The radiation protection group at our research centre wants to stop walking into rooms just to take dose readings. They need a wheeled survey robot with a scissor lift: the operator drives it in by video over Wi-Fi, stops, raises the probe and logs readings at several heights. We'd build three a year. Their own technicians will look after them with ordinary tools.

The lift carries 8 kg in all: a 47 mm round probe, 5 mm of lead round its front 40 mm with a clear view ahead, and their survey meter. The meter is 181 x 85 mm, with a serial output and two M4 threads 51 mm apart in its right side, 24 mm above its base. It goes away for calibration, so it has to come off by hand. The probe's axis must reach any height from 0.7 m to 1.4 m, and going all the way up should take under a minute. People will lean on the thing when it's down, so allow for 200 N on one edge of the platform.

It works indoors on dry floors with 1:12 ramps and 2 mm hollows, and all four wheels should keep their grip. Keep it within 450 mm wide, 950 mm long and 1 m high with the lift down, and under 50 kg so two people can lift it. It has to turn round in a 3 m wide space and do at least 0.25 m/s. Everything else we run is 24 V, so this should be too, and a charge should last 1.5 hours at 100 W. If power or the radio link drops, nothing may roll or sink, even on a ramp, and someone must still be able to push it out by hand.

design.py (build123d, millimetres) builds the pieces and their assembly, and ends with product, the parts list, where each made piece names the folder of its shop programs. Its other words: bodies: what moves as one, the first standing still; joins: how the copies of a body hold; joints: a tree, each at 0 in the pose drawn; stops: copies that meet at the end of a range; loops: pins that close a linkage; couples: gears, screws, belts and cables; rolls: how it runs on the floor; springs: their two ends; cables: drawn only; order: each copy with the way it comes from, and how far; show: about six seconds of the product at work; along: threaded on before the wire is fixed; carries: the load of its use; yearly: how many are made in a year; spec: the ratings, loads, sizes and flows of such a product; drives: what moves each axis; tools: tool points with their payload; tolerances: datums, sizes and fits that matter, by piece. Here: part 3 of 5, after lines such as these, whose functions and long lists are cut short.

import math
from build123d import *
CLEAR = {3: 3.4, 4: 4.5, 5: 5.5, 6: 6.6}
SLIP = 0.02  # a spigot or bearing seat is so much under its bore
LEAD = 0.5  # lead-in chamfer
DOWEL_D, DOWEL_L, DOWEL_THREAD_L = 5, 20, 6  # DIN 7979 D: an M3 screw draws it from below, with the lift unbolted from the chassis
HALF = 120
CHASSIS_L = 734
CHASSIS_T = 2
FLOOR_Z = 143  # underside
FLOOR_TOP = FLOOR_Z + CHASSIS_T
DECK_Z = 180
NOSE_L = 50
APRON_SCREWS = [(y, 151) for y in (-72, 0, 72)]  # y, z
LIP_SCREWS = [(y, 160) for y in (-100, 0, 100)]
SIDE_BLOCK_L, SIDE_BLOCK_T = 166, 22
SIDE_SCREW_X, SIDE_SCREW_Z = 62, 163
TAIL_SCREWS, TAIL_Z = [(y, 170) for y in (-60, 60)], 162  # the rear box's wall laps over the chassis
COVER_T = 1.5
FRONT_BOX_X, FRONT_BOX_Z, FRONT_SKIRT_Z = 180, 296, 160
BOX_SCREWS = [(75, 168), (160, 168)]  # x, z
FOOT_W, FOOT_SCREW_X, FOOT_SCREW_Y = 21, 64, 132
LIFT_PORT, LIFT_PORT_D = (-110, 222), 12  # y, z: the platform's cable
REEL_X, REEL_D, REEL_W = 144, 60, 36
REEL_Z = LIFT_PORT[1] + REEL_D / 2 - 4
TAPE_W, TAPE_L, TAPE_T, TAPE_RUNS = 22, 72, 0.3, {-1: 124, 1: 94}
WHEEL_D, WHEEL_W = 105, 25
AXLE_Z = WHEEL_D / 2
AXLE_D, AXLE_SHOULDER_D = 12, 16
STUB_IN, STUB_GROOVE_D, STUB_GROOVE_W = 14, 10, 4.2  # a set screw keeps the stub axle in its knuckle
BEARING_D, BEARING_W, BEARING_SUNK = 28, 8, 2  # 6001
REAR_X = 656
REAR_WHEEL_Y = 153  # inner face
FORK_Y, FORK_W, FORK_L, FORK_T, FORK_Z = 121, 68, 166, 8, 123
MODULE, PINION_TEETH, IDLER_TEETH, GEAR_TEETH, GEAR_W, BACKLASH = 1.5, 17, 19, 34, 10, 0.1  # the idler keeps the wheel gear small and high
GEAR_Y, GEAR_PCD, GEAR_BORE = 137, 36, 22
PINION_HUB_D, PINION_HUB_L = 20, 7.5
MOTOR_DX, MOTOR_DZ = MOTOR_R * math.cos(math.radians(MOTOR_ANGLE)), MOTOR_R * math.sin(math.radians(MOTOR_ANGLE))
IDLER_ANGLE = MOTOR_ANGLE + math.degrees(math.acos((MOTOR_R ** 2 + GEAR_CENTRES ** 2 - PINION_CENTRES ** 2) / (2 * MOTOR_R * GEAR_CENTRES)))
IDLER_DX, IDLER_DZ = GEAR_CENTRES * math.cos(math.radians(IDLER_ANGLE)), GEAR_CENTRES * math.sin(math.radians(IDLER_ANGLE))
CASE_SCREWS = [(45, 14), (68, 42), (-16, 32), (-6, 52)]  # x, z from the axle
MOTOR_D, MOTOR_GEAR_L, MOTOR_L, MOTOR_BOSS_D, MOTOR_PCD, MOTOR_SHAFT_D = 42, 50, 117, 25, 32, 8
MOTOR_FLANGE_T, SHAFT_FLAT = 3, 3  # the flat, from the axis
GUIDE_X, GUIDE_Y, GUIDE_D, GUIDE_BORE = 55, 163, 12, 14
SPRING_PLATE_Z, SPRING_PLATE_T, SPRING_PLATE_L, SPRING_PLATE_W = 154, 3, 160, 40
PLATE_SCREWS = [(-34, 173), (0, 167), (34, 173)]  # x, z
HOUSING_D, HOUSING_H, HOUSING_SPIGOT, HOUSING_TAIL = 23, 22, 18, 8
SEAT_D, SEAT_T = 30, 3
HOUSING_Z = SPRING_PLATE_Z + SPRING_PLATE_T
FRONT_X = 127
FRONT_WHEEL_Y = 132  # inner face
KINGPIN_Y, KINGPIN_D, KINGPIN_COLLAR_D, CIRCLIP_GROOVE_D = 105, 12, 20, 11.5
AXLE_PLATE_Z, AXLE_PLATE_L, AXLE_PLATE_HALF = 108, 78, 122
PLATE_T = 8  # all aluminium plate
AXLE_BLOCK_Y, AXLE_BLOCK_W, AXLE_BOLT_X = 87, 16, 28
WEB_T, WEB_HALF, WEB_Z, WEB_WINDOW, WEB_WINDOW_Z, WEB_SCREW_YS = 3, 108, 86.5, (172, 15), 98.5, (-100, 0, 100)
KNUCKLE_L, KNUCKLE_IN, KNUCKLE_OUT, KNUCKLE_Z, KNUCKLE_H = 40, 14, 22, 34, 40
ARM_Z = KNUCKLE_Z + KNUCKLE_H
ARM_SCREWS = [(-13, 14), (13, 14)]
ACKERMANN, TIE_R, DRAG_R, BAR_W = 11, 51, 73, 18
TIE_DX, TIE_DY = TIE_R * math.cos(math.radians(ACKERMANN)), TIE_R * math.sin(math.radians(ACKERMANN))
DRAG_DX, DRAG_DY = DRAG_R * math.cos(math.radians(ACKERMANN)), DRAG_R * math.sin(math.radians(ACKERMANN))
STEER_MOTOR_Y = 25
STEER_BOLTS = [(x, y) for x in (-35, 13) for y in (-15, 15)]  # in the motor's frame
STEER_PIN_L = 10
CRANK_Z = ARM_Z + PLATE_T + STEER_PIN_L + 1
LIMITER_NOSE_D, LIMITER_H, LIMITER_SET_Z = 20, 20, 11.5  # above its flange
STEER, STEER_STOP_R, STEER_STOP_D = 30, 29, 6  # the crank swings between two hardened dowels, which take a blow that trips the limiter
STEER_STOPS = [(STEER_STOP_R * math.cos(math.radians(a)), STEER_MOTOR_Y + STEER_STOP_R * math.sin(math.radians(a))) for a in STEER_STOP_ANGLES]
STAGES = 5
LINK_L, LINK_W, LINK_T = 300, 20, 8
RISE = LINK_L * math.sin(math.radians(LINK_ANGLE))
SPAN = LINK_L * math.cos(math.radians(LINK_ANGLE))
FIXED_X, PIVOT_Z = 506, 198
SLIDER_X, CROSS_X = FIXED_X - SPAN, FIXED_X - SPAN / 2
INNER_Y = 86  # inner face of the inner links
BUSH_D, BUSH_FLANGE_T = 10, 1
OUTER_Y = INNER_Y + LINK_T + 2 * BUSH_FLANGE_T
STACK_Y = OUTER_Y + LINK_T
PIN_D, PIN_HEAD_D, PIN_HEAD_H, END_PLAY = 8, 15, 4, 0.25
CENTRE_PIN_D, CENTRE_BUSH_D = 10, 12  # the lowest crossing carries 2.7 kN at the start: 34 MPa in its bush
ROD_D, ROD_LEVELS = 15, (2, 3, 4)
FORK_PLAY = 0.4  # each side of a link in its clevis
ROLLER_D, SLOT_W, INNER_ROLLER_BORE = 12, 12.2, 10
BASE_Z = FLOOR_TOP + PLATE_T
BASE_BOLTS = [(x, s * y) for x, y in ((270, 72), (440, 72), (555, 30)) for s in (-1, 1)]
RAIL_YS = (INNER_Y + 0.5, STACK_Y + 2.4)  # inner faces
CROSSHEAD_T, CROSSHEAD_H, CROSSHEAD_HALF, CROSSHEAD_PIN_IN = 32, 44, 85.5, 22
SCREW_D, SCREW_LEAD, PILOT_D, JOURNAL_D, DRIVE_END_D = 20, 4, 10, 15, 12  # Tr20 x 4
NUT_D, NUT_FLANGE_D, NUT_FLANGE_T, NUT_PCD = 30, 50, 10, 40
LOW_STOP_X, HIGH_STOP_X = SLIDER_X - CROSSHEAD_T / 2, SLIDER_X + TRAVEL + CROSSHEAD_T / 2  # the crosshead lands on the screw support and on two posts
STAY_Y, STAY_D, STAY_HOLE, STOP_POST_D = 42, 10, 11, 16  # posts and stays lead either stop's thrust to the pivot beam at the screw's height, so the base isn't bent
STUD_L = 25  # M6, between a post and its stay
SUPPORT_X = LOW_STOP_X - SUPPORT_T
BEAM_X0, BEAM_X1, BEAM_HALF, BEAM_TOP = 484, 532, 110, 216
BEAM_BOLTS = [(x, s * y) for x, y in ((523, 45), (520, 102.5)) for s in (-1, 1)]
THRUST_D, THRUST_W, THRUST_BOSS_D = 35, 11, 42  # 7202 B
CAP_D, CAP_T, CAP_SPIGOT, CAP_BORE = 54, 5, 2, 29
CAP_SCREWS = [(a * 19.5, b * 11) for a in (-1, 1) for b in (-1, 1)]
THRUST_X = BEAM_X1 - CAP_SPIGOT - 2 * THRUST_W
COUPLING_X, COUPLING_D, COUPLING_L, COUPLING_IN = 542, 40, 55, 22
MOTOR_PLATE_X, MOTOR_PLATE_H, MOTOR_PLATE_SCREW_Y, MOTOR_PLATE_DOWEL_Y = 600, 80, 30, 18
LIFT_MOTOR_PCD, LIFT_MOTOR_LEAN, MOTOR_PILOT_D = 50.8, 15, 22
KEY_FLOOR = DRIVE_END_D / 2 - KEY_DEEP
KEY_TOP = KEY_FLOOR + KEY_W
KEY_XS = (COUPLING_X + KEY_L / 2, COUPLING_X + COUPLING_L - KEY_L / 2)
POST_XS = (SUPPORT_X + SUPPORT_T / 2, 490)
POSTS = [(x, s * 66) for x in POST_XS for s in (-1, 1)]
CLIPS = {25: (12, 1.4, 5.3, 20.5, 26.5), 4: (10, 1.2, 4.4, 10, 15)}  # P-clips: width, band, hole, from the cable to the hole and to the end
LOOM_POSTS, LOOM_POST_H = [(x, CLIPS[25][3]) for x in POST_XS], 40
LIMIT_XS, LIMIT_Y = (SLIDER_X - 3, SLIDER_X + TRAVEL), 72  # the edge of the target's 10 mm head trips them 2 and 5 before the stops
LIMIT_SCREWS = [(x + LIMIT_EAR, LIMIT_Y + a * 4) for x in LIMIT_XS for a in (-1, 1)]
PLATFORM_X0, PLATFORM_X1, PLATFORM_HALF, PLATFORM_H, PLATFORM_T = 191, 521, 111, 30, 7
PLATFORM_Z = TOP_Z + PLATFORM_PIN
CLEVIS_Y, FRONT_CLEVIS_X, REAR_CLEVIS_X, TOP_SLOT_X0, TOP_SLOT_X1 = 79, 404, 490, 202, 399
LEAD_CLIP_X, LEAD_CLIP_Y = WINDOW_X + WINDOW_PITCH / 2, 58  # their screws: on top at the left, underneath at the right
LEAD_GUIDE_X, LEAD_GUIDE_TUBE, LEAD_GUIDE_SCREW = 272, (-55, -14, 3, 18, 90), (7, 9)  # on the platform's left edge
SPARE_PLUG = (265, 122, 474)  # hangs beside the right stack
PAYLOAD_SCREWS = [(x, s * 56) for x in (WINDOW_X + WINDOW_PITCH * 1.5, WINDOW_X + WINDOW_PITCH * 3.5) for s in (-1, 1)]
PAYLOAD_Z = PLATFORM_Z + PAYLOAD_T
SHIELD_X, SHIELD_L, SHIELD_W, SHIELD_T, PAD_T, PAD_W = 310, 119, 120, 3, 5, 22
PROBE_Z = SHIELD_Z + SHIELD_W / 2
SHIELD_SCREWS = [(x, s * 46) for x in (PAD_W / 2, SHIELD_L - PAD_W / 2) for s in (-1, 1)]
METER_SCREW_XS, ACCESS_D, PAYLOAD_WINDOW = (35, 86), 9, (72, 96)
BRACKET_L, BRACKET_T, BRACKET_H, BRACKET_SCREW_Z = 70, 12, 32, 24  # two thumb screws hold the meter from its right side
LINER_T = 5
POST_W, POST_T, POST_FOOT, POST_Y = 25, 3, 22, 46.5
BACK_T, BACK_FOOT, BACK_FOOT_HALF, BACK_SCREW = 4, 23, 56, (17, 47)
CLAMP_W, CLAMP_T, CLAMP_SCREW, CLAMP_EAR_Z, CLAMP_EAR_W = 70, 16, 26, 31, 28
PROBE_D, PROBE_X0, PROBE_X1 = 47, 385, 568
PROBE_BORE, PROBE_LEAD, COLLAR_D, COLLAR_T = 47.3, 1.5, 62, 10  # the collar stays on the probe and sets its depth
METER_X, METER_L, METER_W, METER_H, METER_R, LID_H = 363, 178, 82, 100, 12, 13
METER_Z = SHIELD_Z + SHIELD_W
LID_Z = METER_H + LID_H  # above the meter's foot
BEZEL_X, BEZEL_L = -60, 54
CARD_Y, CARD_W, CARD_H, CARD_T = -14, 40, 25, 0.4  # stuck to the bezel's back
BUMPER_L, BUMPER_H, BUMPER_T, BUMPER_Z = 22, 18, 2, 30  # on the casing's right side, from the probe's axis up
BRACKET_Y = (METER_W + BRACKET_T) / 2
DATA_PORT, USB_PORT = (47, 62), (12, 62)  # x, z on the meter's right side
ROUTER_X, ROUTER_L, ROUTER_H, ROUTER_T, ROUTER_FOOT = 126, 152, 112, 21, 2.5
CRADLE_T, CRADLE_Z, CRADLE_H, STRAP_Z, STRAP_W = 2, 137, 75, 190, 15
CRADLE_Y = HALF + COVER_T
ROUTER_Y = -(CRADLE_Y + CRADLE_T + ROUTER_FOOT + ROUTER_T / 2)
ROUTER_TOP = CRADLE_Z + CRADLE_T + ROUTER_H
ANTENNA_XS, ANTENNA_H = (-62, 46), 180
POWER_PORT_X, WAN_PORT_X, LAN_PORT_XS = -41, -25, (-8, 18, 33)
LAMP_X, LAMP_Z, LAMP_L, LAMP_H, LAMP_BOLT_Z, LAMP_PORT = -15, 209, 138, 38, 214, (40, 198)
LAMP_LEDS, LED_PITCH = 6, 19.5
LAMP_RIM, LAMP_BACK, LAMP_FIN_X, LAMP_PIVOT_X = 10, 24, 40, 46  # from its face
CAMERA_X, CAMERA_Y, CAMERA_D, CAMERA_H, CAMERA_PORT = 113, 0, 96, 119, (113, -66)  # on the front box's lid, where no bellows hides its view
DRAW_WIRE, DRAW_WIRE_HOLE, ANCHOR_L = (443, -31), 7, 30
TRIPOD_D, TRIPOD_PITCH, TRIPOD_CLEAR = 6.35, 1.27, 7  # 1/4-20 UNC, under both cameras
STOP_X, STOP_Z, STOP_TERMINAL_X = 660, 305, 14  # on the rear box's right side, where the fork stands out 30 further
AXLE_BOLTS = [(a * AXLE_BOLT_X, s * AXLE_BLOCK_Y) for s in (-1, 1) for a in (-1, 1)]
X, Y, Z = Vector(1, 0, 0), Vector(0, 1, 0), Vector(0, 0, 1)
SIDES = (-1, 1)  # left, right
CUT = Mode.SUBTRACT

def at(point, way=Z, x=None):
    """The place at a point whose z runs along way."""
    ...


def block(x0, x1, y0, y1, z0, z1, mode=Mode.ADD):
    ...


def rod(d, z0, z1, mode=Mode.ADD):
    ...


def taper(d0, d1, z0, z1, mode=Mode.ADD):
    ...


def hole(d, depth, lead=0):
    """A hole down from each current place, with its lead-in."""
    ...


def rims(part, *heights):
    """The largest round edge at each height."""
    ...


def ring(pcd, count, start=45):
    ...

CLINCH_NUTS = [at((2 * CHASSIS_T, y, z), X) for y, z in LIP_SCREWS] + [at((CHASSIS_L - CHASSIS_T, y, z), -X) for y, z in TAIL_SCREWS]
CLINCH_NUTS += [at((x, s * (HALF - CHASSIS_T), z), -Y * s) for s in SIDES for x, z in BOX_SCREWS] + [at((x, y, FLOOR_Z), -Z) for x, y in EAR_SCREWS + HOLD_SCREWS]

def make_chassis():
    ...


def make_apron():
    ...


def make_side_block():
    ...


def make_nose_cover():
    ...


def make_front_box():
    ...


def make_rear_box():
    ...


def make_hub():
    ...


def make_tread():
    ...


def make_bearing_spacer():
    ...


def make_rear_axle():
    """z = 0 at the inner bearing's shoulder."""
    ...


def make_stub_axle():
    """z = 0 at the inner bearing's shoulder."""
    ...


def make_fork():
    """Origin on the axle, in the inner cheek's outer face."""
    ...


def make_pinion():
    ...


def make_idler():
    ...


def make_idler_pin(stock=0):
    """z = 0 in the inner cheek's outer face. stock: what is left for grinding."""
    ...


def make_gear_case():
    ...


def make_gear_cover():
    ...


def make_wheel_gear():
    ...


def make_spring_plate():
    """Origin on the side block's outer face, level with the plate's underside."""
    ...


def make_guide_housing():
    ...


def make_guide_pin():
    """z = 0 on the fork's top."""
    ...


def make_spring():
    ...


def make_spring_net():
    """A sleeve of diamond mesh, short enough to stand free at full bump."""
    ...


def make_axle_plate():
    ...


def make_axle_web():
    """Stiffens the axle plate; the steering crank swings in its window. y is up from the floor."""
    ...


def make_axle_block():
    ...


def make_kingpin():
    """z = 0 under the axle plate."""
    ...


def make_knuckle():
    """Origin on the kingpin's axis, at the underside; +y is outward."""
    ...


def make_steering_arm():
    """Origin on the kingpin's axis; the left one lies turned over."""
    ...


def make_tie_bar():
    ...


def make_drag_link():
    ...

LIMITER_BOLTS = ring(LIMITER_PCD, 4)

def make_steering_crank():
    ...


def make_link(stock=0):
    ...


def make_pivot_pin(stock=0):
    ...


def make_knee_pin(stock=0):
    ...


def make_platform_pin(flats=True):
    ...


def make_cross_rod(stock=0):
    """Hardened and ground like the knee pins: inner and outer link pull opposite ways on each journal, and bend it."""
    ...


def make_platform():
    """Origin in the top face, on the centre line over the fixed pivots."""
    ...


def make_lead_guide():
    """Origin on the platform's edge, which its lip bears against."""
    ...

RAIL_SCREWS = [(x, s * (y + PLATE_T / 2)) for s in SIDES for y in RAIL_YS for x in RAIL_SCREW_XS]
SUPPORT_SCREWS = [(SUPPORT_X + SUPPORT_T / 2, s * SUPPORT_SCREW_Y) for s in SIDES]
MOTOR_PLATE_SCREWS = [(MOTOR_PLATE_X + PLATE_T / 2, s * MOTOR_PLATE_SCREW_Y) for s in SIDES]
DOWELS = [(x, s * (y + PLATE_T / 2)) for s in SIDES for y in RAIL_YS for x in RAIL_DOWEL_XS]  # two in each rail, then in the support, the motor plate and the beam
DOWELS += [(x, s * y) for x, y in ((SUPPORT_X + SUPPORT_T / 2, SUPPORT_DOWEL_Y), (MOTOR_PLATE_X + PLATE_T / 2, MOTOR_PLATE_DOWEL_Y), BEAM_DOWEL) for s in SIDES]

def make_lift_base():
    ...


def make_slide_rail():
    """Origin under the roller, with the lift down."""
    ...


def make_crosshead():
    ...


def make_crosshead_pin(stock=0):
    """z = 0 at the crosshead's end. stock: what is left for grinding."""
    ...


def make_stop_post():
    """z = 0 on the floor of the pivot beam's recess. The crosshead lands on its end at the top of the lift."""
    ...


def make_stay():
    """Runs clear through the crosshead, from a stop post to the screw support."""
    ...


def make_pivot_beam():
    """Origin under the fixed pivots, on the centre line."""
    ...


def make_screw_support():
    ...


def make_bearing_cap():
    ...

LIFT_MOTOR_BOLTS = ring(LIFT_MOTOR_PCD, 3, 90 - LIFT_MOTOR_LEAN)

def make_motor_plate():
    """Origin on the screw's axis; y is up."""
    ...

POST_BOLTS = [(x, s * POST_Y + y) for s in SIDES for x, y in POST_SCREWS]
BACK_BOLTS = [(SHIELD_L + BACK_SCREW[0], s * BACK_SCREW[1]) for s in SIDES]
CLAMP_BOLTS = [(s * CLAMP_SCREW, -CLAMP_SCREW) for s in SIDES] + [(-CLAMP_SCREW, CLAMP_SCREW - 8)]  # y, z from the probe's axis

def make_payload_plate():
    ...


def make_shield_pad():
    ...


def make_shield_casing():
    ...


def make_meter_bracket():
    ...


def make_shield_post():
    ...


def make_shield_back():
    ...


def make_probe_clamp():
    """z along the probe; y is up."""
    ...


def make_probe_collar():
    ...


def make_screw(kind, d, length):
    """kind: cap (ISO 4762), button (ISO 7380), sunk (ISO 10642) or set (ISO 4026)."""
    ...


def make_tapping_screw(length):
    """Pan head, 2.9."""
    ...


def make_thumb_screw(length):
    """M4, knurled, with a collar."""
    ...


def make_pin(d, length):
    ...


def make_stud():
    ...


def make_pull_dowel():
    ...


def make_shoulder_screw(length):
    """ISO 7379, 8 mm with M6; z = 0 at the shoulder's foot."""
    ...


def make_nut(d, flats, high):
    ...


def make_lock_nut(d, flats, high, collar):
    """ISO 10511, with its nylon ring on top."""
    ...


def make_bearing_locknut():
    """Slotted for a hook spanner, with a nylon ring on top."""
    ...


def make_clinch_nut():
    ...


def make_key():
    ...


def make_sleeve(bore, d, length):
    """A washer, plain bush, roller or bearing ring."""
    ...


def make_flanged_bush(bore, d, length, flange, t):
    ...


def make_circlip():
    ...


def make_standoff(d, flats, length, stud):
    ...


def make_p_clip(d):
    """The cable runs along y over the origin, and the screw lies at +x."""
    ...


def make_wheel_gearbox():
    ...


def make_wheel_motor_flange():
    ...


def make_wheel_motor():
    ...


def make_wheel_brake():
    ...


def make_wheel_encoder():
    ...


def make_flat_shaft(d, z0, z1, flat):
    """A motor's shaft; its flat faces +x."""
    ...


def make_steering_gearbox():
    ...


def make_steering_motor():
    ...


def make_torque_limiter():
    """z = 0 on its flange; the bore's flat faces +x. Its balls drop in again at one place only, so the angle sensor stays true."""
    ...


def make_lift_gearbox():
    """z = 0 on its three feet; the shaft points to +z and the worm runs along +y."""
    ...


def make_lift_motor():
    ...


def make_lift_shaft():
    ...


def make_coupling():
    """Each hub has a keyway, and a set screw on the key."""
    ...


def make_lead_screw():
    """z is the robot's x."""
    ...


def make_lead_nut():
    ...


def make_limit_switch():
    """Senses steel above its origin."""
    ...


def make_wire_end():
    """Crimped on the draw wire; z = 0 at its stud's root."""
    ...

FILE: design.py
# ---------------------------------------------------------------- bought: router, lamp, cameras, tape
def make_router():
    """Origin in the middle of its top edge; -y is outward."""
    with BuildPart() as router:
        with BuildSketch(Plane.XZ):
            with Locations((0, -ROUTER_H / 2)):
                RectangleRounded(ROUTER_L, ROUTER_H, 12)
        extrude(amount=ROUTER_T / 2, both=True)
        fillet(router.faces().sort_by(Axis.Y)[0].edges(), 3)
        with Locations(*[at((a * 64, ROUTER_T / 2, z), Y) for a in SIDES for z in (-50, -98)]):
            rod(8, 0, ROUTER_FOOT)
        with Locations(*[(x, 0, 0) for x in ANTENNA_XS]):
            rod(10, 0, 6)
            rod(13, 6, 100)
            taper(13, 6.5, 100, 135)
            taper(6.5, 5, 135, ANTENNA_H)
            block(-7, 7, -7, -4.5, 6, 11, CUT)  # the knuckle that it folds on
            with Locations(*[at((a * 6.5, 0, 13), X * a) for a in SIDES]):
                hole(3, 1)
        with Locations(*[(x, 0, -4) for x in (WAN_PORT_X, *LAN_PORT_XS)]):
            Box(12, 9, 8, mode=CUT)
        with Locations((POWER_PORT_X, 0, 0)):
            hole(5.5, 9)
        with Locations(*[at((-34 + 10.5 * k, -ROUTER_T / 2, -100), -Y) for k in range(8)]):
            hole(3, 0.5)  # light pipes
    return router.part


def make_wan_port():
    with BuildPart() as port:
        block(-6, 6, -4.5, 4.5, -8, 0)
        block(-7.5, 7.5, -6, 6, 0, 1)
        block(-5, 5, -3.5, 3.5, -7, 1, CUT)
    return port.part


def make_network_plug(high):
    with BuildPart() as plug:
        block(-6, 6, -4.5 - SLIP, 4.5 + SLIP, -8, high)  # its contacts press
        chamfer(plug.edges().group_by(Axis.Z)[-1], 1.5)
    return plug.part


def make_power_plug():
    with BuildPart() as plug:
        rod(5.5, -9, 0)
        rod(9, 0, 13)
        taper(9, 6, 13, 21)
    return plug.part


def make_spare_plug():
    """A USB plug that hangs from its lead at the origin."""
    with BuildPart() as plug:
        rod(7, -12, 0)
        block(-10, 10, -4.5, 4.5, -47, -12)
        chamfer(plug.edges().filter_by(Axis.Y).filter_by(lambda e: abs(e.center().X) > 9), 3)
        block(-6, 6, -2.25, 2.25, -59, -47)
    return plug.part


def make_lamp_housing():
    """Origin in the middle of its face; the lamp shines toward -x."""
    half, high, wall, bolt = LAMP_L / 2, LAMP_H / 2, NOSE_L - LAMP_X, LAMP_BOLT_Z - LAMP_Z
    with BuildPart() as housing:
        with BuildSketch(Plane.YZ) as rim:
            with BuildLine():
                ThreePointArc((-half, high), (0, high + 3), (half, high))
                Polyline((half, high), (half, -high), (-half, -high), (-half, high))
            make_face()
            fillet(rim.vertices(), 4)
        extrude(amount=LAMP_RIM)
        fillet(housing.faces().sort_by(Axis.X)[0].edges(), 1.2)
        block(LAMP_RIM, LAMP_BACK, 3 - half, half - 3, 4 - high, high - 4)
        with BuildSketch(*[Plane.XZ.offset(10 * k - 55) for k in range(12)]):  # fins
            with BuildLine():
                Polyline((LAMP_FIN_X, 8), (LAMP_FIN_X, -8))
                for s in SIDES:
                    ThreePointArc((LAMP_RIM, s * (high - 0.5)), (LAMP_BACK + 4, s * (high - 3)), (LAMP_FIN_X, s * 8))
                Line((LAMP_RIM, 0.5 - high), (LAMP_RIM, high - 0.5))
            make_face()
        extrude(amount=1.5, both=True)
        with Locations(*[at((0, s * (half - 6), a * (high - 7)), X) for s in SIDES for a in SIDES]):  # the rim's screws lie in these ribs
            taper(11.5, 9, LAMP_RIM, LAMP_FIN_X - 6)
        with BuildSketch(Plane.YZ):
            RectangleRounded(LAMP_L - 9, LAMP_H - 7, 2)
        extrude(amount=0.8, mode=CUT)
        block(1.5, 9, 7 - half, half - 7, -14, 14, CUT)
        block(0, 1.5, 8 - half, half - 8, -13, 13, CUT)
        with BuildSketch(Plane.XZ):  # its bracket tilts on a lug
            Polygon((wall, bolt + 8), (wall - 4, bolt + 8), (LAMP_FIN_X + 1, 2), (LAMP_FIN_X + 1, -10), (wall, -10), align=None)
        extrude(amount=16, both=True)
        block(LAMP_FIN_X, wall - 2, -14, 14, -high, high, CUT)
        block(LAMP_BACK, LAMP_PIVOT_X + 4, -14, 14, -9, 1)
        with Locations(*[at((LAMP_PIVOT_X, s * 16, -4), Y * s) for s in SIDES]):
            add(make_nut(4, 8, 3.5))
        with Locations(at((wall, 0, bolt), X)):
            hole(CLEAR[6], 2)
    return housing.part


def make_lamp_reflector():
    with BuildPart() as reflector:
        block(3, 9, 7 - LAMP_L / 2, LAMP_L / 2 - 7, -14, 14)
        with Locations(*[at((3, (k - (LAMP_LEDS - 1) / 2) * LED_PITCH, 0), -X) for k in range(LAMP_LEDS)]):
            taper(6, 19, -5, 0, CUT)
            rod(4, -5, -3)
    return reflector.part


def make_lamp_lens():
    with BuildPart() as lens:
        block(1.5, 3, 7 - LAMP_L / 2, LAMP_L / 2 - 7, -14, 14)
    return lens.part


def make_dome_camera():
    """A pan and tilt network camera that looks toward -x."""
    with BuildPart() as camera:
        rod(CAMERA_D + 4, 0, 22)
        taper(CAMERA_D + 4, CAMERA_D, 22, 36)
        rod(CAMERA_D, 36, CAMERA_H - CAMERA_D / 2)
        with Locations((0, 0, CAMERA_H - CAMERA_D / 2)):
            Sphere(CAMERA_D / 2, arc_size1=0, align=(Align.CENTER, Align.CENTER, Align.MIN))
        with Locations(at((-CAMERA_D / 2, 0, CAMERA_H / 2), -X)):
            hole(34, 7)
        rod(TRIPOD_D, 0, 9, CUT)
    return camera.part


def make_camera_lens():
    with BuildPart() as lens:
        rod(34, 0, 2)
        rod(14, 2, 5)
    return lens.part


def make_rear_camera():
    """A small network camera on its stand, looking toward +x."""
    with BuildPart() as camera:
        rod(66, 0, 7)
        fillet(rims(camera, 7), 5)
        rod(15, 7, 50)
        with BuildSketch(Plane.YZ.offset(8)) as face:
            Polygon((-23, 34), (23, 34), (30, 94), (-30, 94), align=None)
            fillet(face.vertices(), 9)
        extrude(amount=24)
        with Locations(at((0, 0, 50), X)):
            rod(15, 0, 8)
        with Locations((0, 0, 50)):
            Sphere(7.5)
        with Locations(at((32, 0, 72), X)):
            rod(20, 0, 3)
            rod(9, 1, 3, CUT)
        rod(TRIPOD_D, 0, 9, CUT)
    return camera.part


def make_tape(side):
    """Down the front wall and back along the lid; origin at the front box's top corner."""
    t, k = TAPE_T, 2 * COVER_T
    y0, y1 = -side * k, -side * (k + TAPE_W)
    with BuildPart() as tape:
        block(-t, 0, y0, y1, -TAPE_L, -k)
        with Locations(at((k, min(y0, y1), -k), Y, -X)):
            Cylinder(k + t, TAPE_W, 90, align=(None, None, Align.MIN))
            rod(2 * k, 0, TAPE_W, CUT)
        block(k, TAPE_RUNS[side], y0, y1 + side * 10, 0, t)
    return tape.part


# ---------------------------------------------------------------- bought: liner, probe, meter
def make_liner():
    wide = SHIELD_W - 2 * SHIELD_T - 0.4
    with BuildPart() as liner:
        with BuildSketch(Plane.YZ):
            RectangleRounded(wide, wide, 3)
        extrude(amount=SHIELD_L - 0.2)
        block(0, SHIELD_L - 0.2 - LINER_T, LINER_T - wide / 2, wide / 2 - LINER_T, LINER_T - wide / 2, wide / 2 - LINER_T, CUT)
        with Locations(at((SHIELD_L - 0.2, 0, 0), X, Y)):
            hole(PROBE_D + 1, LINER_T)
            with Locations(*CLAMP_BOLTS):
                hole(6, 2)  # room for the clamp screws' tips
    return liner.part


def make_probe():
    with BuildPart() as probe:
        rod(PROBE_D, 0, PROBE_X1 - PROBE_X0)
        fillet(rims(probe, PROBE_X1 - PROBE_X0), 17)
    return probe.part


def make_coax_plug():
    with BuildPart() as plug:
        rod(13, 0, 12)
        taper(13, 7, 12, 26)
    return plug.part


METER_SOCKET, METER_SWITCHES = (-25, 4), [(7, -28), (28, -28)]  # on the lid
SPEAKER, SPEAKER_D, SPEAKER_H, CAN_RIVET = (-10, 63), 42, 4, (-70, 55)  # x, z on the left side
METER_SOCKET_XS = [SHIELD_X + x - METER_X for x in METER_SCREW_XS]
HANDLE_POSTS = [(x, -12) for x in (-13, 78)]
BEZEL_RIVETS = [(BEZEL_X, s * 25) for s in SIDES]
LATCH_RIVET_ZS, KEEPER_Z, LID_LIP = (-18, -40), 4, 1.5


def rivet(mode=Mode.ADD):
    """What holds a fitting to the meter's case."""
    rod(4, -2, 0, mode)
    rod(6, -4, -2, mode)


def make_meter_can():
    with BuildPart() as can:
        with BuildSketch():
            RectangleRounded(METER_L, METER_W, METER_R)
        extrude(amount=METER_H)
        fillet(can.faces().sort_by(Axis.Z)[0].edges(), METER_R - 1)
        with Locations(speaker := at((SPEAKER[0], -METER_W / 2, SPEAKER[1]), -Y, X)):
            taper(SPEAKER_D, SPEAKER_D - 10, 0, SPEAKER_H)
        fillet(can.edges(Select.LAST).filter_by(GeomType.CIRCLE), 4)
        with Locations(*[speaker * Pos(x, y, SPEAKER_H) for x, y in ring(8, 3, 30)]):
            hole(1.5, 2)
        with Locations(at((CAN_RIVET[0], -METER_W / 2, CAN_RIVET[1]), -Y)):
            taper(4, 2, 0, 1)
        with Locations(*[at((x, METER_W / 2, BRACKET_SCREW_Z), Y) for x in METER_SOCKET_XS]):
            hole(4, 10)
        with Locations(at((DATA_PORT[0], METER_W / 2, DATA_PORT[1]), Y)):
            hole(9, 8)
        with Locations((USB_PORT[0], METER_W / 2, USB_PORT[1])):
            Box(8, 2 * 8, 7, mode=CUT)
        with Locations(*[at((a * METER_L / 2, 0, METER_H + z), X * a) for a in SIDES for z in LATCH_RIVET_ZS]):
            rivet(CUT)
    return can.part


def make_meter_lid():
    with BuildPart() as lid:
        with BuildSketch(Plane.XY.offset(METER_H)):
            RectangleRounded(METER_L + 2 * LID_LIP, METER_W + 2 * LID_LIP, METER_R)
        extrude(amount=LID_H)
        fillet(lid.faces().sort_by(Axis.Z)[-1].edges(), 2)
        with Locations(*[(x, y, LID_Z) for x, y in (*HANDLE_POSTS, *BEZEL_RIVETS, *METER_SWITCHES, METER_SOCKET)], *[at((a * (METER_L / 2 + LID_LIP), 0, METER_H + KEEPER_Z), X * a) for a in SIDES]):
            rivet(CUT)
    return lid.part


def make_meter_bezel():
    with BuildPart() as bezel:
        with BuildSketch(Plane.XY.offset(LID_Z)):
            with Locations((BEZEL_X, 0)):
                RectangleRounded(BEZEL_L, METER_W - 6, 4)
        extrude(amount=14)
        block(-81, -39, -32, 32, LID_Z + 11, LID_Z + 14, CUT)  # the display
        with Locations((-20, -29, LID_Z)):
            rod(18, 0, 14)  # range knob, with its pointer
            block(0, 15, -3, 3, 2, 12)
        with Locations(*[(x, y, LID_Z) for x, y in BEZEL_RIVETS]):
            rivet()
    return bezel.part


def make_meter_card():
    with BuildPart() as card:
        block(0, CARD_T, -CARD_W / 2, CARD_W / 2, 0, CARD_H)
    return card.part


def make_shield_bumper():
    with BuildPart() as bumper:
        block(0, BUMPER_L, 0, BUMPER_T, -BUMPER_H / 2, BUMPER_H / 2)
        fillet(bumper.edges().filter_by(Axis.Y), 2)
    return bumper.part


def make_meter_handle():
    with BuildPart() as handle:
        with Locations(*[(x, y, LID_Z) for x, y in HANDLE_POSTS]):
            rod(14, 0, 58)
            rivet()
        with Locations((*HANDLE_POSTS[1], LID_Z)):
            taper(24, 14, 0, 12)
        with Locations(at((HANDLE_POSTS[0][0] - 6, HANDLE_POSTS[0][1], LID_Z + 60), (1, 0, -0.04))):
            rod(25, 0, 108)
        fillet(handle.edges().filter_by(GeomType.CIRCLE).filter_by(lambda e: e.radius > 12.2), 3)
        with Locations(*[at((x - 6, y, LID_Z + z), -X) for (x, y), z in zip(HANDLE_POSTS * 2, (40, 32, 30))]):
            taper(5, 3.5, 0, 2.2)  # screw heads
    return handle.part


def make_meter_plug():
    with BuildPart() as plug:
        rod(15, 0, 34)
        taper(15, 7, 34, 56)
        rivet()
    return plug.part


def make_data_plug():
    with BuildPart() as plug:
        rod(9, -8, 0)
        rod(14, 0, 14)
        taper(14, 7, 14, 26)
    return plug.part


def make_usb_plug():
    with BuildPart() as plug:
        block(-4, 4, -3.5 - SLIP, 3.5 + SLIP, -8, 0)  # its shell presses
        block(-6, 6, -5.5, 5.5, 0, 18)
        chamfer(plug.edges().group_by(Axis.Z)[-1], 2.5)
    return plug.part


def make_meter_switch():
    with BuildPart() as switch:
        rod(7, 0, 5)
        rod(3, 5, 12)
        rivet()
    return switch.part


def make_meter_latch():
    """A toggle latch on the can's end; z = 0 at the lid's lower edge, +x is outward."""
    with BuildPart() as latch:
        with BuildSketch(Plane.XZ):  # the lever, kinked for the finger
            Polygon((0, -8), (6, -8), (8, -11), (8, -31), (10.5, -34), (10.5, -45), (5, -50), (0, -50), align=None)
        extrude(amount=10, both=True)
        with Locations(at((5, 0, -20), Y)):
            rod(4, -15, 15)
        with Locations(*[(5, s * 12, 0) for s in SIDES]):
            rod(2.5, -20, 7)  # the bail
        with Locations(at((5, 0, 7), Y)):
            rod(3, -13.5, 13.5)
        block(LID_LIP, 7.5, -7, 7, 1, 6.5)  # the keeper
        with Locations(*[at((0, 0, z), X) for z in LATCH_RIVET_ZS], at((LID_LIP, 0, KEEPER_Z), X)):
            rivet()
    return latch.part


# ---------------------------------------------------------------- places; left before right throughout
def meshed(phase, teeth, toward, next_teeth):
    """The angle of the next gear's first tooth, from this one's and the way to the next one's axis."""
    return toward + 180 - (0.5 - (toward - phase) * teeth / 360 % 1) * 360 / next_teeth


REAR = [Pos(REAR_X, 0, 0) * Rot(0, 0, turn) for turn in (180, 0)]  # the left corner is the right one turned round
GUIDES = [r * Pos(a * GUIDE_X, GUIDE_Y, 0) for r in REAR for a in SIDES]
MOTORS = [r * at((MOTOR_DX, FORK_Y, AXLE_Z + MOTOR_DZ), Y, X) for r in REAR]
PINIONS = [m * Pos(0, 0, GEAR_Y - FORK_Y) for m in MOTORS]
IDLER_PHASE = meshed(0, PINION_TEETH, -math.degrees(math.atan2(IDLER_DZ - MOTOR_DZ, IDLER_DX - MOTOR_DX)), IDLER_TEETH)
GEAR_PHASE = meshed(IDLER_PHASE, IDLER_TEETH, 180 - IDLER_ANGLE, GEAR_TEETH)
IDLERS = [r * at((IDLER_DX, GEAR_Y, AXLE_Z + IDLER_DZ), Y, X) * Rot(0, 0, IDLER_PHASE) for r in REAR]
GEAR_CASES = [r * Pos(0, FORK_Y + FORK_T, AXLE_Z) for r in REAR]
REAR_WHEELS = [r * at((0, REAR_WHEEL_Y, AXLE_Z), Y, X) * Rot(0, 0, GEAR_PHASE) for r in REAR]
FRONT_WHEELS = [at((FRONT_X, s * FRONT_WHEEL_Y, AXLE_Z), Y * s, X) for s in SIDES]
WHEELS = REAR_WHEELS + FRONT_WHEELS
WHEEL_BEARINGS = [w * Pos(0, 0, z) for w in WHEELS for z in (BEARING_SUNK, WHEEL_W - BEARING_SUNK - BEARING_W)]
AXLE_ENDS = [w * Pos(0, 0, FORK_Y + FORK_W - REAR_WHEEL_Y) for w in REAR_WHEELS] + [w * Pos(0, 0, WHEEL_W - BEARING_SUNK) for w in FRONT_WHEELS]
GUIDE_ENDS = [g * at((0, 0, z), way) for z, way in ((FORK_Z - FORK_T, -Z), (HOUSING_Z + HOUSING_H, Z)) for g in GUIDES]

AXLE_WEB = at((FRONT_X - AXLE_PLATE_L / 2, 0, 0), -X, -Y)
KINGPINS = [Pos(FRONT_X, s * KINGPIN_Y, 0) for s in SIDES]
KNUCKLES = [k * Rot(0, 0, turn) for k, turn in zip(KINGPINS, (180, 0))]
TIE_ENDS = [(FRONT_X - TIE_DX, s * (KINGPIN_Y + TIE_DY)) for s in SIDES]
DRAG_ENDS = [(FRONT_X - DRAG_DX, y - DRAG_DY) for y in (-KINGPIN_Y, STEER_MOTOR_Y)]
TIE_Z, DRAG_Z = ARM_Z - 1.5 - PLATE_T, ARM_Z + PLATE_T + 1.5
STEER_MOTOR = at((FRONT_X, STEER_MOTOR_Y, AXLE_PLATE_Z + PLATE_T), -Z, Y)
LIMITER = at((FRONT_X, STEER_MOTOR_Y, CRANK_Z), Z, Y)

STAYS = [at((0, s * STAY_Y, PIVOT_Z), -X) for s in SIDES]  # z is against the robot's x
SCREW_AXIS = at((0, 0, PIVOT_Z), X, Z)
LEAD_NUT = at((SLIDER_X + CROSSHEAD_T / 2, 0, PIVOT_Z), X, Y)
CAP = at((BEAM_X1, 0, PIVOT_Z), X, Y)
MOTOR_PLATE = at((MOTOR_PLATE_X + PLATE_T, 0, PIVOT_Z), -X, -Y)
LIFT_MOTOR = MOTOR_PLATE * Rot(0, 0, -LIFT_MOTOR_LEAN)
SHIELD = Pos(SHIELD_X, 0, PAYLOAD_Z)
CLAMP = at((SHIELD_X + SHIELD_L + BACK_T, 0, PROBE_Z), X, Y)
METER = Pos(METER_X, 0, METER_Z)
ROUTER = Pos(ROUTER_X, ROUTER_Y, ROUTER_TOP)
LAMP = Pos(LAMP_X, 0, LAMP_Z)
REEL = at((REEL_X, -HALF, REEL_Z), -Y, X)
TRAY_Z = FRONT_BOX_Z + COVER_T
CAMERA = Pos(CAMERA_X, CAMERA_Y, FRONT_BOX_Z)
STOP_BUTTON = at((STOP_X, HALF, STOP_Z), Y, Z)
FAIRLEAD, LEAD_GUIDE = Pos(FRONT_BOX_X, *LIFT_PORT), Pos(LEAD_GUIDE_X, -PLATFORM_HALF, PLATFORM_Z)
DATA_PLUG, USB_PLUG = (METER * at((x, METER_W / 2, z), Y, X) for x, z in (DATA_PORT, USB_PORT))
COLLAR = CLAMP * Pos(0, 0, CLAMP_T)
WIRE_END = at((*DRAW_WIRE, PLATFORM_Z - ANCHOR_L), -Z)
LOOM_CLIPS = [at((x, 0, BEAM_TOP + LOOM_POST_H), Z, Y) for x in POST_XS]
LEAD_CLIPS = [Pos(LEAD_CLIP_X - CLIPS[4][3], -LEAD_CLIP_Y, PLATFORM_Z), at((LEAD_CLIP_X, LEAD_CLIP_Y + CLIPS[4][3], PLATFORM_Z - PLATFORM_T), -Z, -Y)]
STEER_PINS = [(TIE_ENDS[0], ARM_Z, -Z), (TIE_ENDS[1], ARM_Z, -Z), (DRAG_ENDS[0], ARM_Z + PLATE_T, Z), (DRAG_ENDS[1], CRANK_Z, -Z)]  # the foot of each shoulder, and the way to its head


def pivot(x, level, y=0):
    return (x, y, PIVOT_Z + level * RISE)


LINKS = [(s, stage, kind) for s in SIDES for stage in range(1, STAGES + 1) for kind in ("inner", "outer")]  # the outer links rise toward the rear
LINK_PLACES = [at(pivot(CROSS_X, stage - 0.5, s * (OUTER_Y if kind == "outer" else INNER_Y)), Y * s, (SPAN, 0, RISE if kind == "outer" else -RISE)) for s, stage, kind in LINKS]
KNEES = [(s, x, 1, stage) for s in SIDES for x, stage in ((FIXED_X, 1), (SLIDER_X, 2))]  # side, x, level, and the stage of its outer link
CROSSINGS = [(s, CROSS_X, stage - 0.5, stage) for s in SIDES for stage in range(1, STAGES + 1)]
PINS = CROSSINGS + KNEES
EYES = [(n, a) for n, (_, stage, kind) in enumerate(LINKS) for a in SIDES if (stage, kind, a) not in ((1, "outer", 1), (2, "outer", -1))]  # link and end of each bush; the knee pins take the others
LINK_BUSHES = [LINK_PLACES[n] * (at((a * LINK_L / 2, 0, 0), -Z) if LINKS[n][2] == "outer" else Pos(a * LINK_L / 2, 0, LINK_T)) for n, a in EYES]
RODS = [(x, level, level + (x == SLIDER_X)) for level in ROD_LEVELS for x in (SLIDER_X, FIXED_X)]
TOP_PINS = [(s, x) for s in SIDES for x in (SLIDER_X, FIXED_X)]
PIN_ENDS = [at(pivot(x, level, s * (INNER_Y - END_PLAY)), -Y * s) for s, x, level, _ in PINS]
PIN_ENDS += [at(pivot(x, level, s * (STACK_Y + END_PLAY)), Y * s) for s in SIDES for x, level, _ in RODS]
PIN_ENDS += [at(pivot(x, STAGES, s * (CLEVIS_Y - END_PLAY)), -Y * s) for s, x in TOP_PINS]
WASHER_T, BIG_WASHER_T = 1, 1.6

if __name__ == "__main__":
    m3x6, m4x6, m4x8, m4x10, m4x12, m5x10, m6x12 = (make_screw("button", d, length) for d, length in ((3, 6), (4, 6), (4, 8), (4, 10), (4, 12), (5, 10), (6, 12)))
    m4_lock_nut = make_lock_nut(4, 7, 3.2, 1.8)
    m5_washer, m6_washer = make_sleeve(5.3, 15, WASHER_T), make_sleeve(6.4, 18, BIG_WASHER_T)
    link_bush = make_flanged_bush(PIN_D, BUSH_D, 7.5, 15, BUSH_FLANGE_T)

    def placed(piece, places):
        return [place * piece for place in places]

    def on(places, z):
        return [place * Pos(0, 0, z) for place in places]

    def on_legs(d):
        return Pos(CLIPS[d][3], 0, 2 * CLIPS[d][1] + 0.2)

    def level(spots, z, way=Z):
        return [at((x, y, z), way) for x, y in spots]

    assembly = Compound(children=[
        Pos(0, 0, 0) * make_chassis(),  # Chassis-1
        *placed(make_clinch_nut(), CLINCH_NUTS),  # Clinch nut
        Pos(0, 0, 0) * make_apron(),  # Apron-1
        *placed(m4x10, [at((0, y, z), -X) for y, z in APRON_SCREWS]),  # Apron screw
        *placed(m4_lock_nut, [at((2 * CHASSIS_T, y, z), X, Y) for y, z in APRON_SCREWS]),  # Apron nut
        *placed(make_side_block(), [r * Pos(0, HALF, FLOOR_Z) for r in REAR]),  # Side block
        *placed(m6x12, [r * at((a * SIDE_SCREW_X, HALF - CHASSIS_T, SIDE_SCREW_Z), -Y) for r in REAR for a in SIDES]),  # Side block screw
        Pos(0, 0, 0) * make_nose_cover(),  # Nose cover-1
        *placed(m4x8, [at((-COVER_T, y, z), -X) for y, z in LIP_SCREWS]),  # Nose screw
        Pos(0, 0, 0) * make_front_box(),  # Front box-1
        *placed(m4x8, [at((x, s * (CRADLE_Y + CRADLE_T * (s < 0)), z), Y * s) for s in SIDES for x, z in BOX_SCREWS]),  # Front box screw
        Pos(0, 0, 0) * make_rear_box(),  # Rear box-1
        *placed(m4x8, [r * Pos(a * FOOT_SCREW_X, FOOT_SCREW_Y, DECK_Z + COVER_T) for r in REAR for a in SIDES] + [at((CHASSIS_L + COVER_T, y, z), X) for y, z in TAIL_SCREWS]),  # Rear box screw
        Pos(NOSE_L, -CRADLE_Y, FRONT_BOX_Z) * make_tape(-1),  # Left tape-1
        Pos(NOSE_L, CRADLE_Y, FRONT_BOX_Z) * make_tape(1),  # Right tape-1

        *placed(make_hub(), WHEELS),  # Hub
        *placed(make_tread(), WHEELS),  # Tread
        *placed(make_sleeve(17.3, BEARING_D, BEARING_W), WHEEL_BEARINGS),  # Wheel bearing outer
        *placed(make_sleeve(AXLE_D, 17.1, BEARING_W), WHEEL_BEARINGS),  # Wheel bearing inner
        *placed(make_bearing_spacer(), on(WHEELS, BEARING_SUNK + BEARING_W) + on(REAR_WHEELS, WHEEL_W - BEARING_SUNK)),  # Bearing spacer
        *placed(make_rear_axle(), on(REAR_WHEELS, BEARING_SUNK)),  # Rear axle
        *placed(make_stub_axle(), on(FRONT_WHEELS, BEARING_SUNK)),  # Stub axle
        *placed(m5_washer, AXLE_ENDS),  # Axle washer
        *placed(m5x10, on(AXLE_ENDS, WASHER_T)),  # Axle screw

        *placed(make_fork(), [r * Pos(0, FORK_Y, AXLE_Z) for r in REAR]),  # Fork
        *placed(make_wheel_gearbox(), MOTORS),  # Wheel gearbox
        *placed(make_wheel_motor_flange(), MOTORS),  # Wheel motor flange
        *placed(make_wheel_motor(), MOTORS),  # Wheel motor
        *placed(make_wheel_brake(), MOTORS),  # Wheel brake
        *placed(make_wheel_encoder(), MOTORS),  # Wheel encoder
        *placed(make_flat_shaft(MOTOR_SHAFT_D, -8, 22, 16), MOTORS),  # Wheel motor shaft
        *placed(m4x12, [m * Pos(x, y, FORK_T) for m in MOTORS for x, y in ring(MOTOR_PCD, 4)]),  # Wheel motor screw
        *placed(make_pinion(), PINIONS),  # Pinion
        *placed(make_screw("set", 4, 6), [p * at((SHAFT_FLAT + 6, 0, -PINION_HUB_L / 2), X) for p in PINIONS] + [LIMITER * at((SHAFT_FLAT + 6, 0, LIMITER_SET_Z), X)]),  # Set screw
        *placed(make_idler_pin(), [r * at((IDLER_DX, FORK_Y, AXLE_Z + IDLER_DZ), Y) for r in REAR]),  # Idler pin
        *placed(make_idler(), IDLERS),  # Idler
        *placed(make_sleeve(PIN_D, BUSH_D, GEAR_W), IDLERS),  # Idler bush
        *placed(make_wheel_gear(), on(REAR_WHEELS, GEAR_Y - REAR_WHEEL_Y)),  # Wheel gear
        *placed(make_screw("cap", 4, 25), [w * at((x, y, GEAR_Y - REAR_WHEEL_Y), -Z) for w in REAR_WHEELS for x, y in ring(GEAR_PCD, 4)]),  # Gear screw
        *placed(make_gear_case(), GEAR_CASES),  # Gear case
        *placed(make_gear_cover(), GEAR_CASES),  # Gear cover
        *placed(make_tapping_screw(16), [case * at((x, -FORK_T, z), -Y) for case in GEAR_CASES for x, z in CASE_SCREWS]),  # Case screw
        *placed(make_spring_plate(), [r * Pos(0, HALF + SIDE_BLOCK_T, SPRING_PLATE_Z) for r in REAR]),  # Spring plate
        *placed(make_screw("cap", 6, 12), [r * at((x, HALF + SIDE_BLOCK_T + SPRING_PLATE_T, z), Y) for r in REAR for x, z in PLATE_SCREWS]),  # Spring plate screw
        *placed(make_guide_housing(), on(GUIDES, HOUSING_Z)),  # Guide housing
        *placed(make_sleeve(GUIDE_D, GUIDE_BORE, 25), on(GUIDES, HOUSING_Z - HOUSING_TAIL + LEAD)),  # Guide bush
        *placed(make_guide_pin(), on(GUIDES, FORK_Z)),  # Guide pin
        *placed(make_spring(), on(GUIDES, FORK_Z + SEAT_T)),  # Spring
        *placed(make_spring_net(), on(GUIDES, FORK_Z + SEAT_T)),  # Spring net
        *placed(m6_washer, GUIDE_ENDS),  # Guide washer
        *placed(m6x12, on(GUIDE_ENDS, BIG_WASHER_T)),  # Guide screw

        Pos(FRONT_X, 0, AXLE_PLATE_Z) * make_axle_plate(),  # Axle plate-1

        *placed(make_pin(STEER_STOP_D, DOWEL_L), [Pos(FRONT_X + x, y, AXLE_PLATE_Z + PLATE_T - DOWEL_L) for x, y in STEER_STOPS]),  # Steering stop
        AXLE_WEB * make_axle_web(),  # Axle web-1
        *placed(m4x10, [AXLE_WEB * Pos(y, AXLE_PLATE_Z + PLATE_T / 2, WEB_T) for y in WEB_SCREW_YS]),  # Web screw
        *placed(make_axle_block(), [Pos(FRONT_X, s * AXLE_BLOCK_Y, AXLE_PLATE_Z + PLATE_T) for s in SIDES]),  # Axle block
        *placed(make_screw("cap", 6, 35), [Pos(FRONT_X + x, y, FLOOR_TOP) for x, y in AXLE_BOLTS]),  # Axle bolt
        *placed(make_kingpin(), on(KINGPINS, AXLE_PLATE_Z)),  # Kingpin
        *placed(m6_washer, on(KINGPINS, AXLE_PLATE_Z + PLATE_T)),  # Kingpin washer
        *placed(m6x12, on(KINGPINS, AXLE_PLATE_Z + PLATE_T + BIG_WASHER_T)),  # Kingpin screw
        *placed(make_circlip(), on(KINGPINS, KNUCKLE_Z - BUSH_FLANGE_T - 1.15)),  # Kingpin circlip
        *placed(make_knuckle(), on(KNUCKLES, KNUCKLE_Z)),  # Knuckle
        *placed(make_screw("set", 4, 12), [k * at((STUB_GROOVE_D / 2 + 12, KNUCKLE_OUT - STUB_IN / 2, AXLE_Z), X) for k in KNUCKLES]),  # Stub set screw
        *placed(make_flanged_bush(KINGPIN_D, KINGPIN_D + 2, 12, 20, BUSH_FLANGE_T), [k * at((0, 0, z), way) for k in KINGPINS for z, way in ((KNUCKLE_Z, -Z), (ARM_Z, Z))]),  # Knuckle bush
        *placed(make_steering_arm(), [KINGPINS[0] * Pos(0, 0, ARM_Z + PLATE_T) * Rot(180, 0, 0), KINGPINS[1] * Pos(0, 0, ARM_Z)]),  # Steering arm
        *placed(make_screw("cap", 5, 16), [k * Pos(x, y, ARM_Z + PLATE_T) for k in KNUCKLES for x, y in ARM_SCREWS]),  # Arm screw
        at((FRONT_X - TIE_DX, 0, TIE_Z), Z, Y) * make_tie_bar(),  # Tie bar-1
        at((FRONT_X - DRAG_DX, (STEER_MOTOR_Y - KINGPIN_Y) / 2 - DRAG_DY, DRAG_Z), Z, Y) * make_drag_link(),  # Drag link-1
        *placed(link_bush, level(TIE_ENDS, TIE_Z + PLATE_T) + level(DRAG_ENDS[:1], DRAG_Z, -Z) + level(DRAG_ENDS[1:], DRAG_Z + PLATE_T)),  # Steering bush
        *placed(make_shoulder_screw(STEER_PIN_L), [at((*spot, z), way) for spot, z, way in STEER_PINS]),  # Steering shoulder screw
        *placed(make_nut(6, 10, 3), [at(Vector(*spot, z) - way * PLATE_T, -way) for spot, z, way in STEER_PINS]),  # Steering locknut
        Pos(FRONT_X, STEER_MOTOR_Y, CRANK_Z) * Rot(0, 0, 180 + ACKERMANN) * make_steering_crank(),  # Steering crank-1
        LIMITER * make_torque_limiter(),  # Torque limiter-1
        *placed(make_screw("button", 3, 12), [LIMITER * Pos(x, y, PLATE_T) for x, y in LIMITER_BOLTS]),  # Crank screw
        STEER_MOTOR * make_steering_gearbox(),  # Steering gearbox-1
        STEER_MOTOR * make_steering_motor(),  # Steering motor-1
        STEER_MOTOR * make_flat_shaft(MOTOR_SHAFT_D, -33, 15, 12),  # Steering motor shaft-1
        *placed(m4x12, [STEER_MOTOR * Pos(x, y, PLATE_T) for x, y in STEER_BOLTS]),  # Steering motor screw

        Pos(0, 0, FLOOR_TOP) * make_lift_base(),  # Lift base-1
        *placed(make_screw("button", 6, 10), level(BASE_BOLTS, FLOOR_Z, -Z)),  # Lift bolt
        *placed(make_pull_dowel(), level(DOWELS, FLOOR_TOP + 1)),  # Dowel
        *placed(make_slide_rail(), [Pos(SLIDER_X, s * (y + PLATE_T / 2), BASE_Z) for s in SIDES for y in RAIL_YS]),  # Slide rail
        *placed(make_screw("sunk", 4, 16), level(RAIL_SCREWS + SUPPORT_SCREWS + MOTOR_PLATE_SCREWS, FLOOR_TOP, -Z)),  # Base screw
        Pos(FIXED_X, 0, BASE_Z) * make_pivot_beam(),  # Pivot beam-1
        *placed(make_screw("sunk", 6, 20), level(BEAM_BOLTS, FLOOR_TOP, -Z)),  # Beam screw
        *placed(make_shoulder_screw(25), [at(pivot(FIXED_X, 0, s * (INNER_Y - FORK_PLAY)), Y * s) for s in SIDES]),  # Foot shoulder screw
        Pos(SUPPORT_X, 0, BASE_Z) * make_screw_support(),  # Screw support-1
        at((SUPPORT_X, 0, PIVOT_Z), -X) * make_flanged_bush(PILOT_D, PILOT_D + 2, 12, 18, BUSH_FLANGE_T),  # Support bush-1
        *placed(make_stop_post(), on(STAYS, -THRUST_X)),  # Stop post
        *placed(m6_washer, on(STAYS, -BEAM_X1 - BIG_WASHER_T)),  # Stop post washer
        *placed(m6x12, [at((BEAM_X1 + BIG_WASHER_T, s * STAY_Y, PIVOT_Z), X) for s in SIDES]),  # Stop post screw
        *placed(make_stud(), on(STAYS, STUD_L / 2 - HIGH_STOP_X)),  # Stay stud
        *placed(make_stay(), on(STAYS, -HIGH_STOP_X)),  # Stay
        *placed(make_screw("button", 6, 25), on(STAYS, -SUPPORT_X)),  # Stay screw
        *placed(make_sleeve(24.2, THRUST_D, THRUST_W), [SCREW_AXIS * Pos(0, 0, THRUST_X + k * THRUST_W) for k in range(2)]),  # Thrust bearing outer
        *placed(make_sleeve(JOURNAL_D, 24, THRUST_W), [SCREW_AXIS * Pos(0, 0, THRUST_X + k * THRUST_W) for k in range(2)]),  # Thrust bearing inner
        CAP * make_bearing_cap(),  # Bearing cap-1
        *placed(make_screw("cap", 4, 12), [CAP * Pos(x, y, CAP_T) for x, y in CAP_SCREWS]),  # Cap screw
        SCREW_AXIS * Pos(0, 0, BEAM_X1 - CAP_SPIGOT) * make_bearing_locknut(),  # Bearing locknut-1
        SCREW_AXIS * make_lead_screw(),  # Lead screw-1
        LEAD_NUT * make_lead_nut(),  # Lead nut-1
        *placed(make_screw("cap", 5, 20), [LEAD_NUT * Pos(x, y, NUT_FLANGE_T) for x, y in ring(NUT_PCD, 4)]),  # Flange screw
        Pos(SLIDER_X, 0, PIVOT_Z) * make_crosshead(),  # Crosshead-1
        at((SLIDER_X, LIMIT_Y, PIVOT_Z - CROSSHEAD_H / 2), -Z) * make_screw("cap", 6, 8),  # Target screw-1
        *placed(make_crosshead_pin(), [at(pivot(SLIDER_X, 0, s * CROSSHEAD_HALF), Y * s) for s in SIDES]),  # Crosshead pin
        *placed(make_flanged_bush(PIN_D, ROLLER_D, 8, 16, 2), [at(pivot(SLIDER_X, 0, s * (RAIL_YS[1] - 0.2)), -Y * s) for s in SIDES]),  # Base roller
        *placed(make_sleeve(INNER_ROLLER_BORE, ROLLER_D, PLATE_T), [at(pivot(SLIDER_X, 0, s * RAIL_YS[0]), Y * s) for s in SIDES]),  # Inner roller
        SCREW_AXIS * Pos(0, 0, COUPLING_X) * make_coupling(),  # Coupling-1
        Pos(KEY_XS[0], 0, PIVOT_Z + KEY_FLOOR) * make_key(),  # Screw key-1
        Pos(KEY_XS[1], 0, PIVOT_Z + KEY_FLOOR) * make_key(),  # Motor key-1
        *placed(make_screw("set", 5, 10), [Pos(x, 0, PIVOT_Z + KEY_TOP + 10) for x in KEY_XS]),  # Coupling set screw
        MOTOR_PLATE * make_motor_plate(),  # Motor plate-1
        LIFT_MOTOR * make_lift_gearbox(),  # Lift gearbox-1
        LIFT_MOTOR * make_lift_motor(),  # Lift motor-1
        SCREW_AXIS * make_lift_shaft(),  # Lift motor shaft-1
        *placed(make_screw("cap", 6, 16), [MOTOR_PLATE * Pos(x, y, PLATE_T) for x, y in LIFT_MOTOR_BOLTS]),  # Lift motor screw
        *placed(make_limit_switch(), [Pos(x, LIMIT_Y, BASE_Z) for x in LIMIT_XS]),  # Limit switch
        *placed(make_screw("cap", 3, 10), level(LIMIT_SCREWS, BASE_Z + 4)),  # Limit switch screw

        *placed(make_link(), LINK_PLACES),  # Link
        *placed(link_bush, LINK_BUSHES),  # Link bush
        *placed(make_flanged_bush(CENTRE_PIN_D, CENTRE_BUSH_D, 9, 18, BUSH_FLANGE_T), on(LINK_PLACES[::2], LINK_T)),  # Centre bush
        *placed(make_pivot_pin(), [at(pivot(x, k, s * STACK_Y), Y * s) for s, x, k, _ in CROSSINGS]),  # Pivot pin
        *placed(make_knee_pin(), [at(pivot(x, k, s * STACK_Y), Y * s) for s, x, k, _ in KNEES]),  # Knee pin
        *placed(make_cross_rod(), [at(pivot(x, k), Y) for x, k, _ in RODS]),  # Cross rod
        *placed(make_platform_pin(), [at(pivot(x, STAGES, s * (PLATFORM_HALF + END_PLAY)), Y * s, Z) for s, x in TOP_PINS]),  # Platform pin
        *placed(make_sleeve(PIN_D, ROLLER_D, 16), [at(pivot(SLIDER_X, STAGES, s * (OUTER_Y - BUSH_FLANGE_T)), Y * s) for s in SIDES]),  # Platform roller
        *placed(m5_washer, PIN_ENDS),  # Pivot washer
        *placed(make_screw("cap", 5, 8), on(PIN_ENDS, WASHER_T)),  # Pivot screw
        Pos(FIXED_X, 0, PLATFORM_Z) * make_platform(),  # Platform-1
        LEAD_GUIDE * make_lead_guide(),  # Lead guide-1
        LEAD_GUIDE * Pos(*LEAD_GUIDE_SCREW, 3) * m4x8,  # Lead guide screw-1
        *placed(make_p_clip(4), LEAD_CLIPS),  # Lead clip
        *placed(m4x8, [clip * on_legs(4) for clip in LEAD_CLIPS]),  # Lead clip screw
        Pos(*SPARE_PLUG) * make_spare_plug(),  # Spare plug-1

        Pos(SHIELD_X, 0, PLATFORM_Z) * make_payload_plate(),  # Payload plate-1
        *placed(make_screw("button", 5, 16), level(PAYLOAD_SCREWS, PLATFORM_Z - PLATFORM_T, -Z)),  # Payload screw
        WIRE_END * Pos(0, 0, -ANCHOR_L) * make_standoff(4, 7, ANCHOR_L, 8),  # Wire anchor-1
        WIRE_END * make_wire_end(),  # Wire end-1
        *placed(make_shield_pad(), [SHIELD * Pos(x, 0, 0) for x, _ in SHIELD_SCREWS[::2]]),  # Shield pad
        Pos(SHIELD_X, 0, PROBE_Z) * make_shield_casing(),  # Shield casing-1
        *placed(make_screw("sunk", 4, 16), [SHIELD * Pos(x, y, PAD_T + SHIELD_T) for x, y in SHIELD_SCREWS]),  # Shield screw
        Pos(SHIELD_X - POST_T, SHIELD_W / 2, PROBE_Z + BUMPER_Z) * make_shield_bumper(),  # Shield bumper-1
        Pos(SHIELD_X + 0.1, 0, PROBE_Z) * make_liner(),  # Lead liner-1
        *placed(make_shield_post(), [SHIELD * Pos(0, s * POST_Y, 0) for s in SIDES]),  # Shield post
        *placed(m4x10, [SHIELD * Pos(x, y, POST_T) for x, y in POST_BOLTS]),  # Post screw
        SHIELD * Pos(SHIELD_L, 0, 0) * make_shield_back(),  # Shield back-1
        *placed(m4x10, [SHIELD * Pos(x, y, BACK_T) for x, y in BACK_BOLTS]),  # Back screw
        CLAMP * make_probe_clamp(),  # Probe clamp-1
        *placed(make_screw("sunk", 4, 20), [CLAMP * Pos(x, y, CLAMP_T) for x, y in CLAMP_BOLTS]),  # Clamp screw
        CLAMP * at((CLAMP_EAR_W / 2, CLAMP_EAR_Z + 1, CLAMP_T / 2), X) * make_screw("cap", 4, 35),  # Pinch screw-1
        CLAMP * at((-CLAMP_EAR_W / 2, CLAMP_EAR_Z + 1, CLAMP_T / 2), -X) * m4_lock_nut,  # Pinch nut-1
        at((PROBE_X0, 0, PROBE_Z), X) * make_probe(),  # Probe-1
        COLLAR * make_probe_collar(),  # Probe collar-1
        COLLAR * at((0, PROBE_D / 2 + 8, COLLAR_T / 2), Y) * make_screw("set", 4, 8),  # Collar screw-1
        at((PROBE_X1, 0, PROBE_Z), X) * make_coax_plug(),  # Probe plug-1
        METER * make_meter_can(),  # Meter can-1
        METER * make_meter_lid(),  # Meter lid-1
        METER * make_meter_bezel(),  # Meter bezel-1
        METER * Pos(BEZEL_X + BEZEL_L / 2, CARD_Y, LID_Z) * make_meter_card(),  # Meter card-1
        METER * make_meter_handle(),  # Meter handle-1
        METER * Pos(*METER_SOCKET, LID_Z) * make_meter_plug(),  # Meter plug-1
        *placed(make_meter_switch(), [METER * Pos(x, y, LID_Z) for x, y in METER_SWITCHES]),  # Meter switch
        *placed(make_meter_latch(), [METER * Rot(0, 0, turn) * Pos(METER_L / 2, 0, METER_H) for turn in (180, 0)]),  # Meter latch
        DATA_PLUG * make_data_plug(),  # Data plug-1
        USB_PLUG * make_usb_plug(),  # USB plug-1
        Pos(SHIELD_X, BRACKET_Y, METER_Z) * make_meter_bracket(),  # Meter bracket-1
        *placed(make_screw("sunk", 4, 10), [at((SHIELD_X + x, BRACKET_Y, METER_Z - SHIELD_T), -Z) for x in METER_SCREW_XS]),  # Bracket screw
        *placed(make_thumb_screw(20), [at((SHIELD_X + x, BRACKET_Y + BRACKET_T / 2, METER_Z + BRACKET_SCREW_Z), Y) for x in METER_SCREW_XS]),  # Meter screw

        *placed(make_standoff(4, 7, FRONT_BOX_Z - BEAM_TOP, 8), level(POSTS, BEAM_TOP)),  # Tray post
        *placed(make_standoff(5, 8, LOOM_POST_H, 8), level(LOOM_POSTS, BEAM_TOP)),  # Loom post
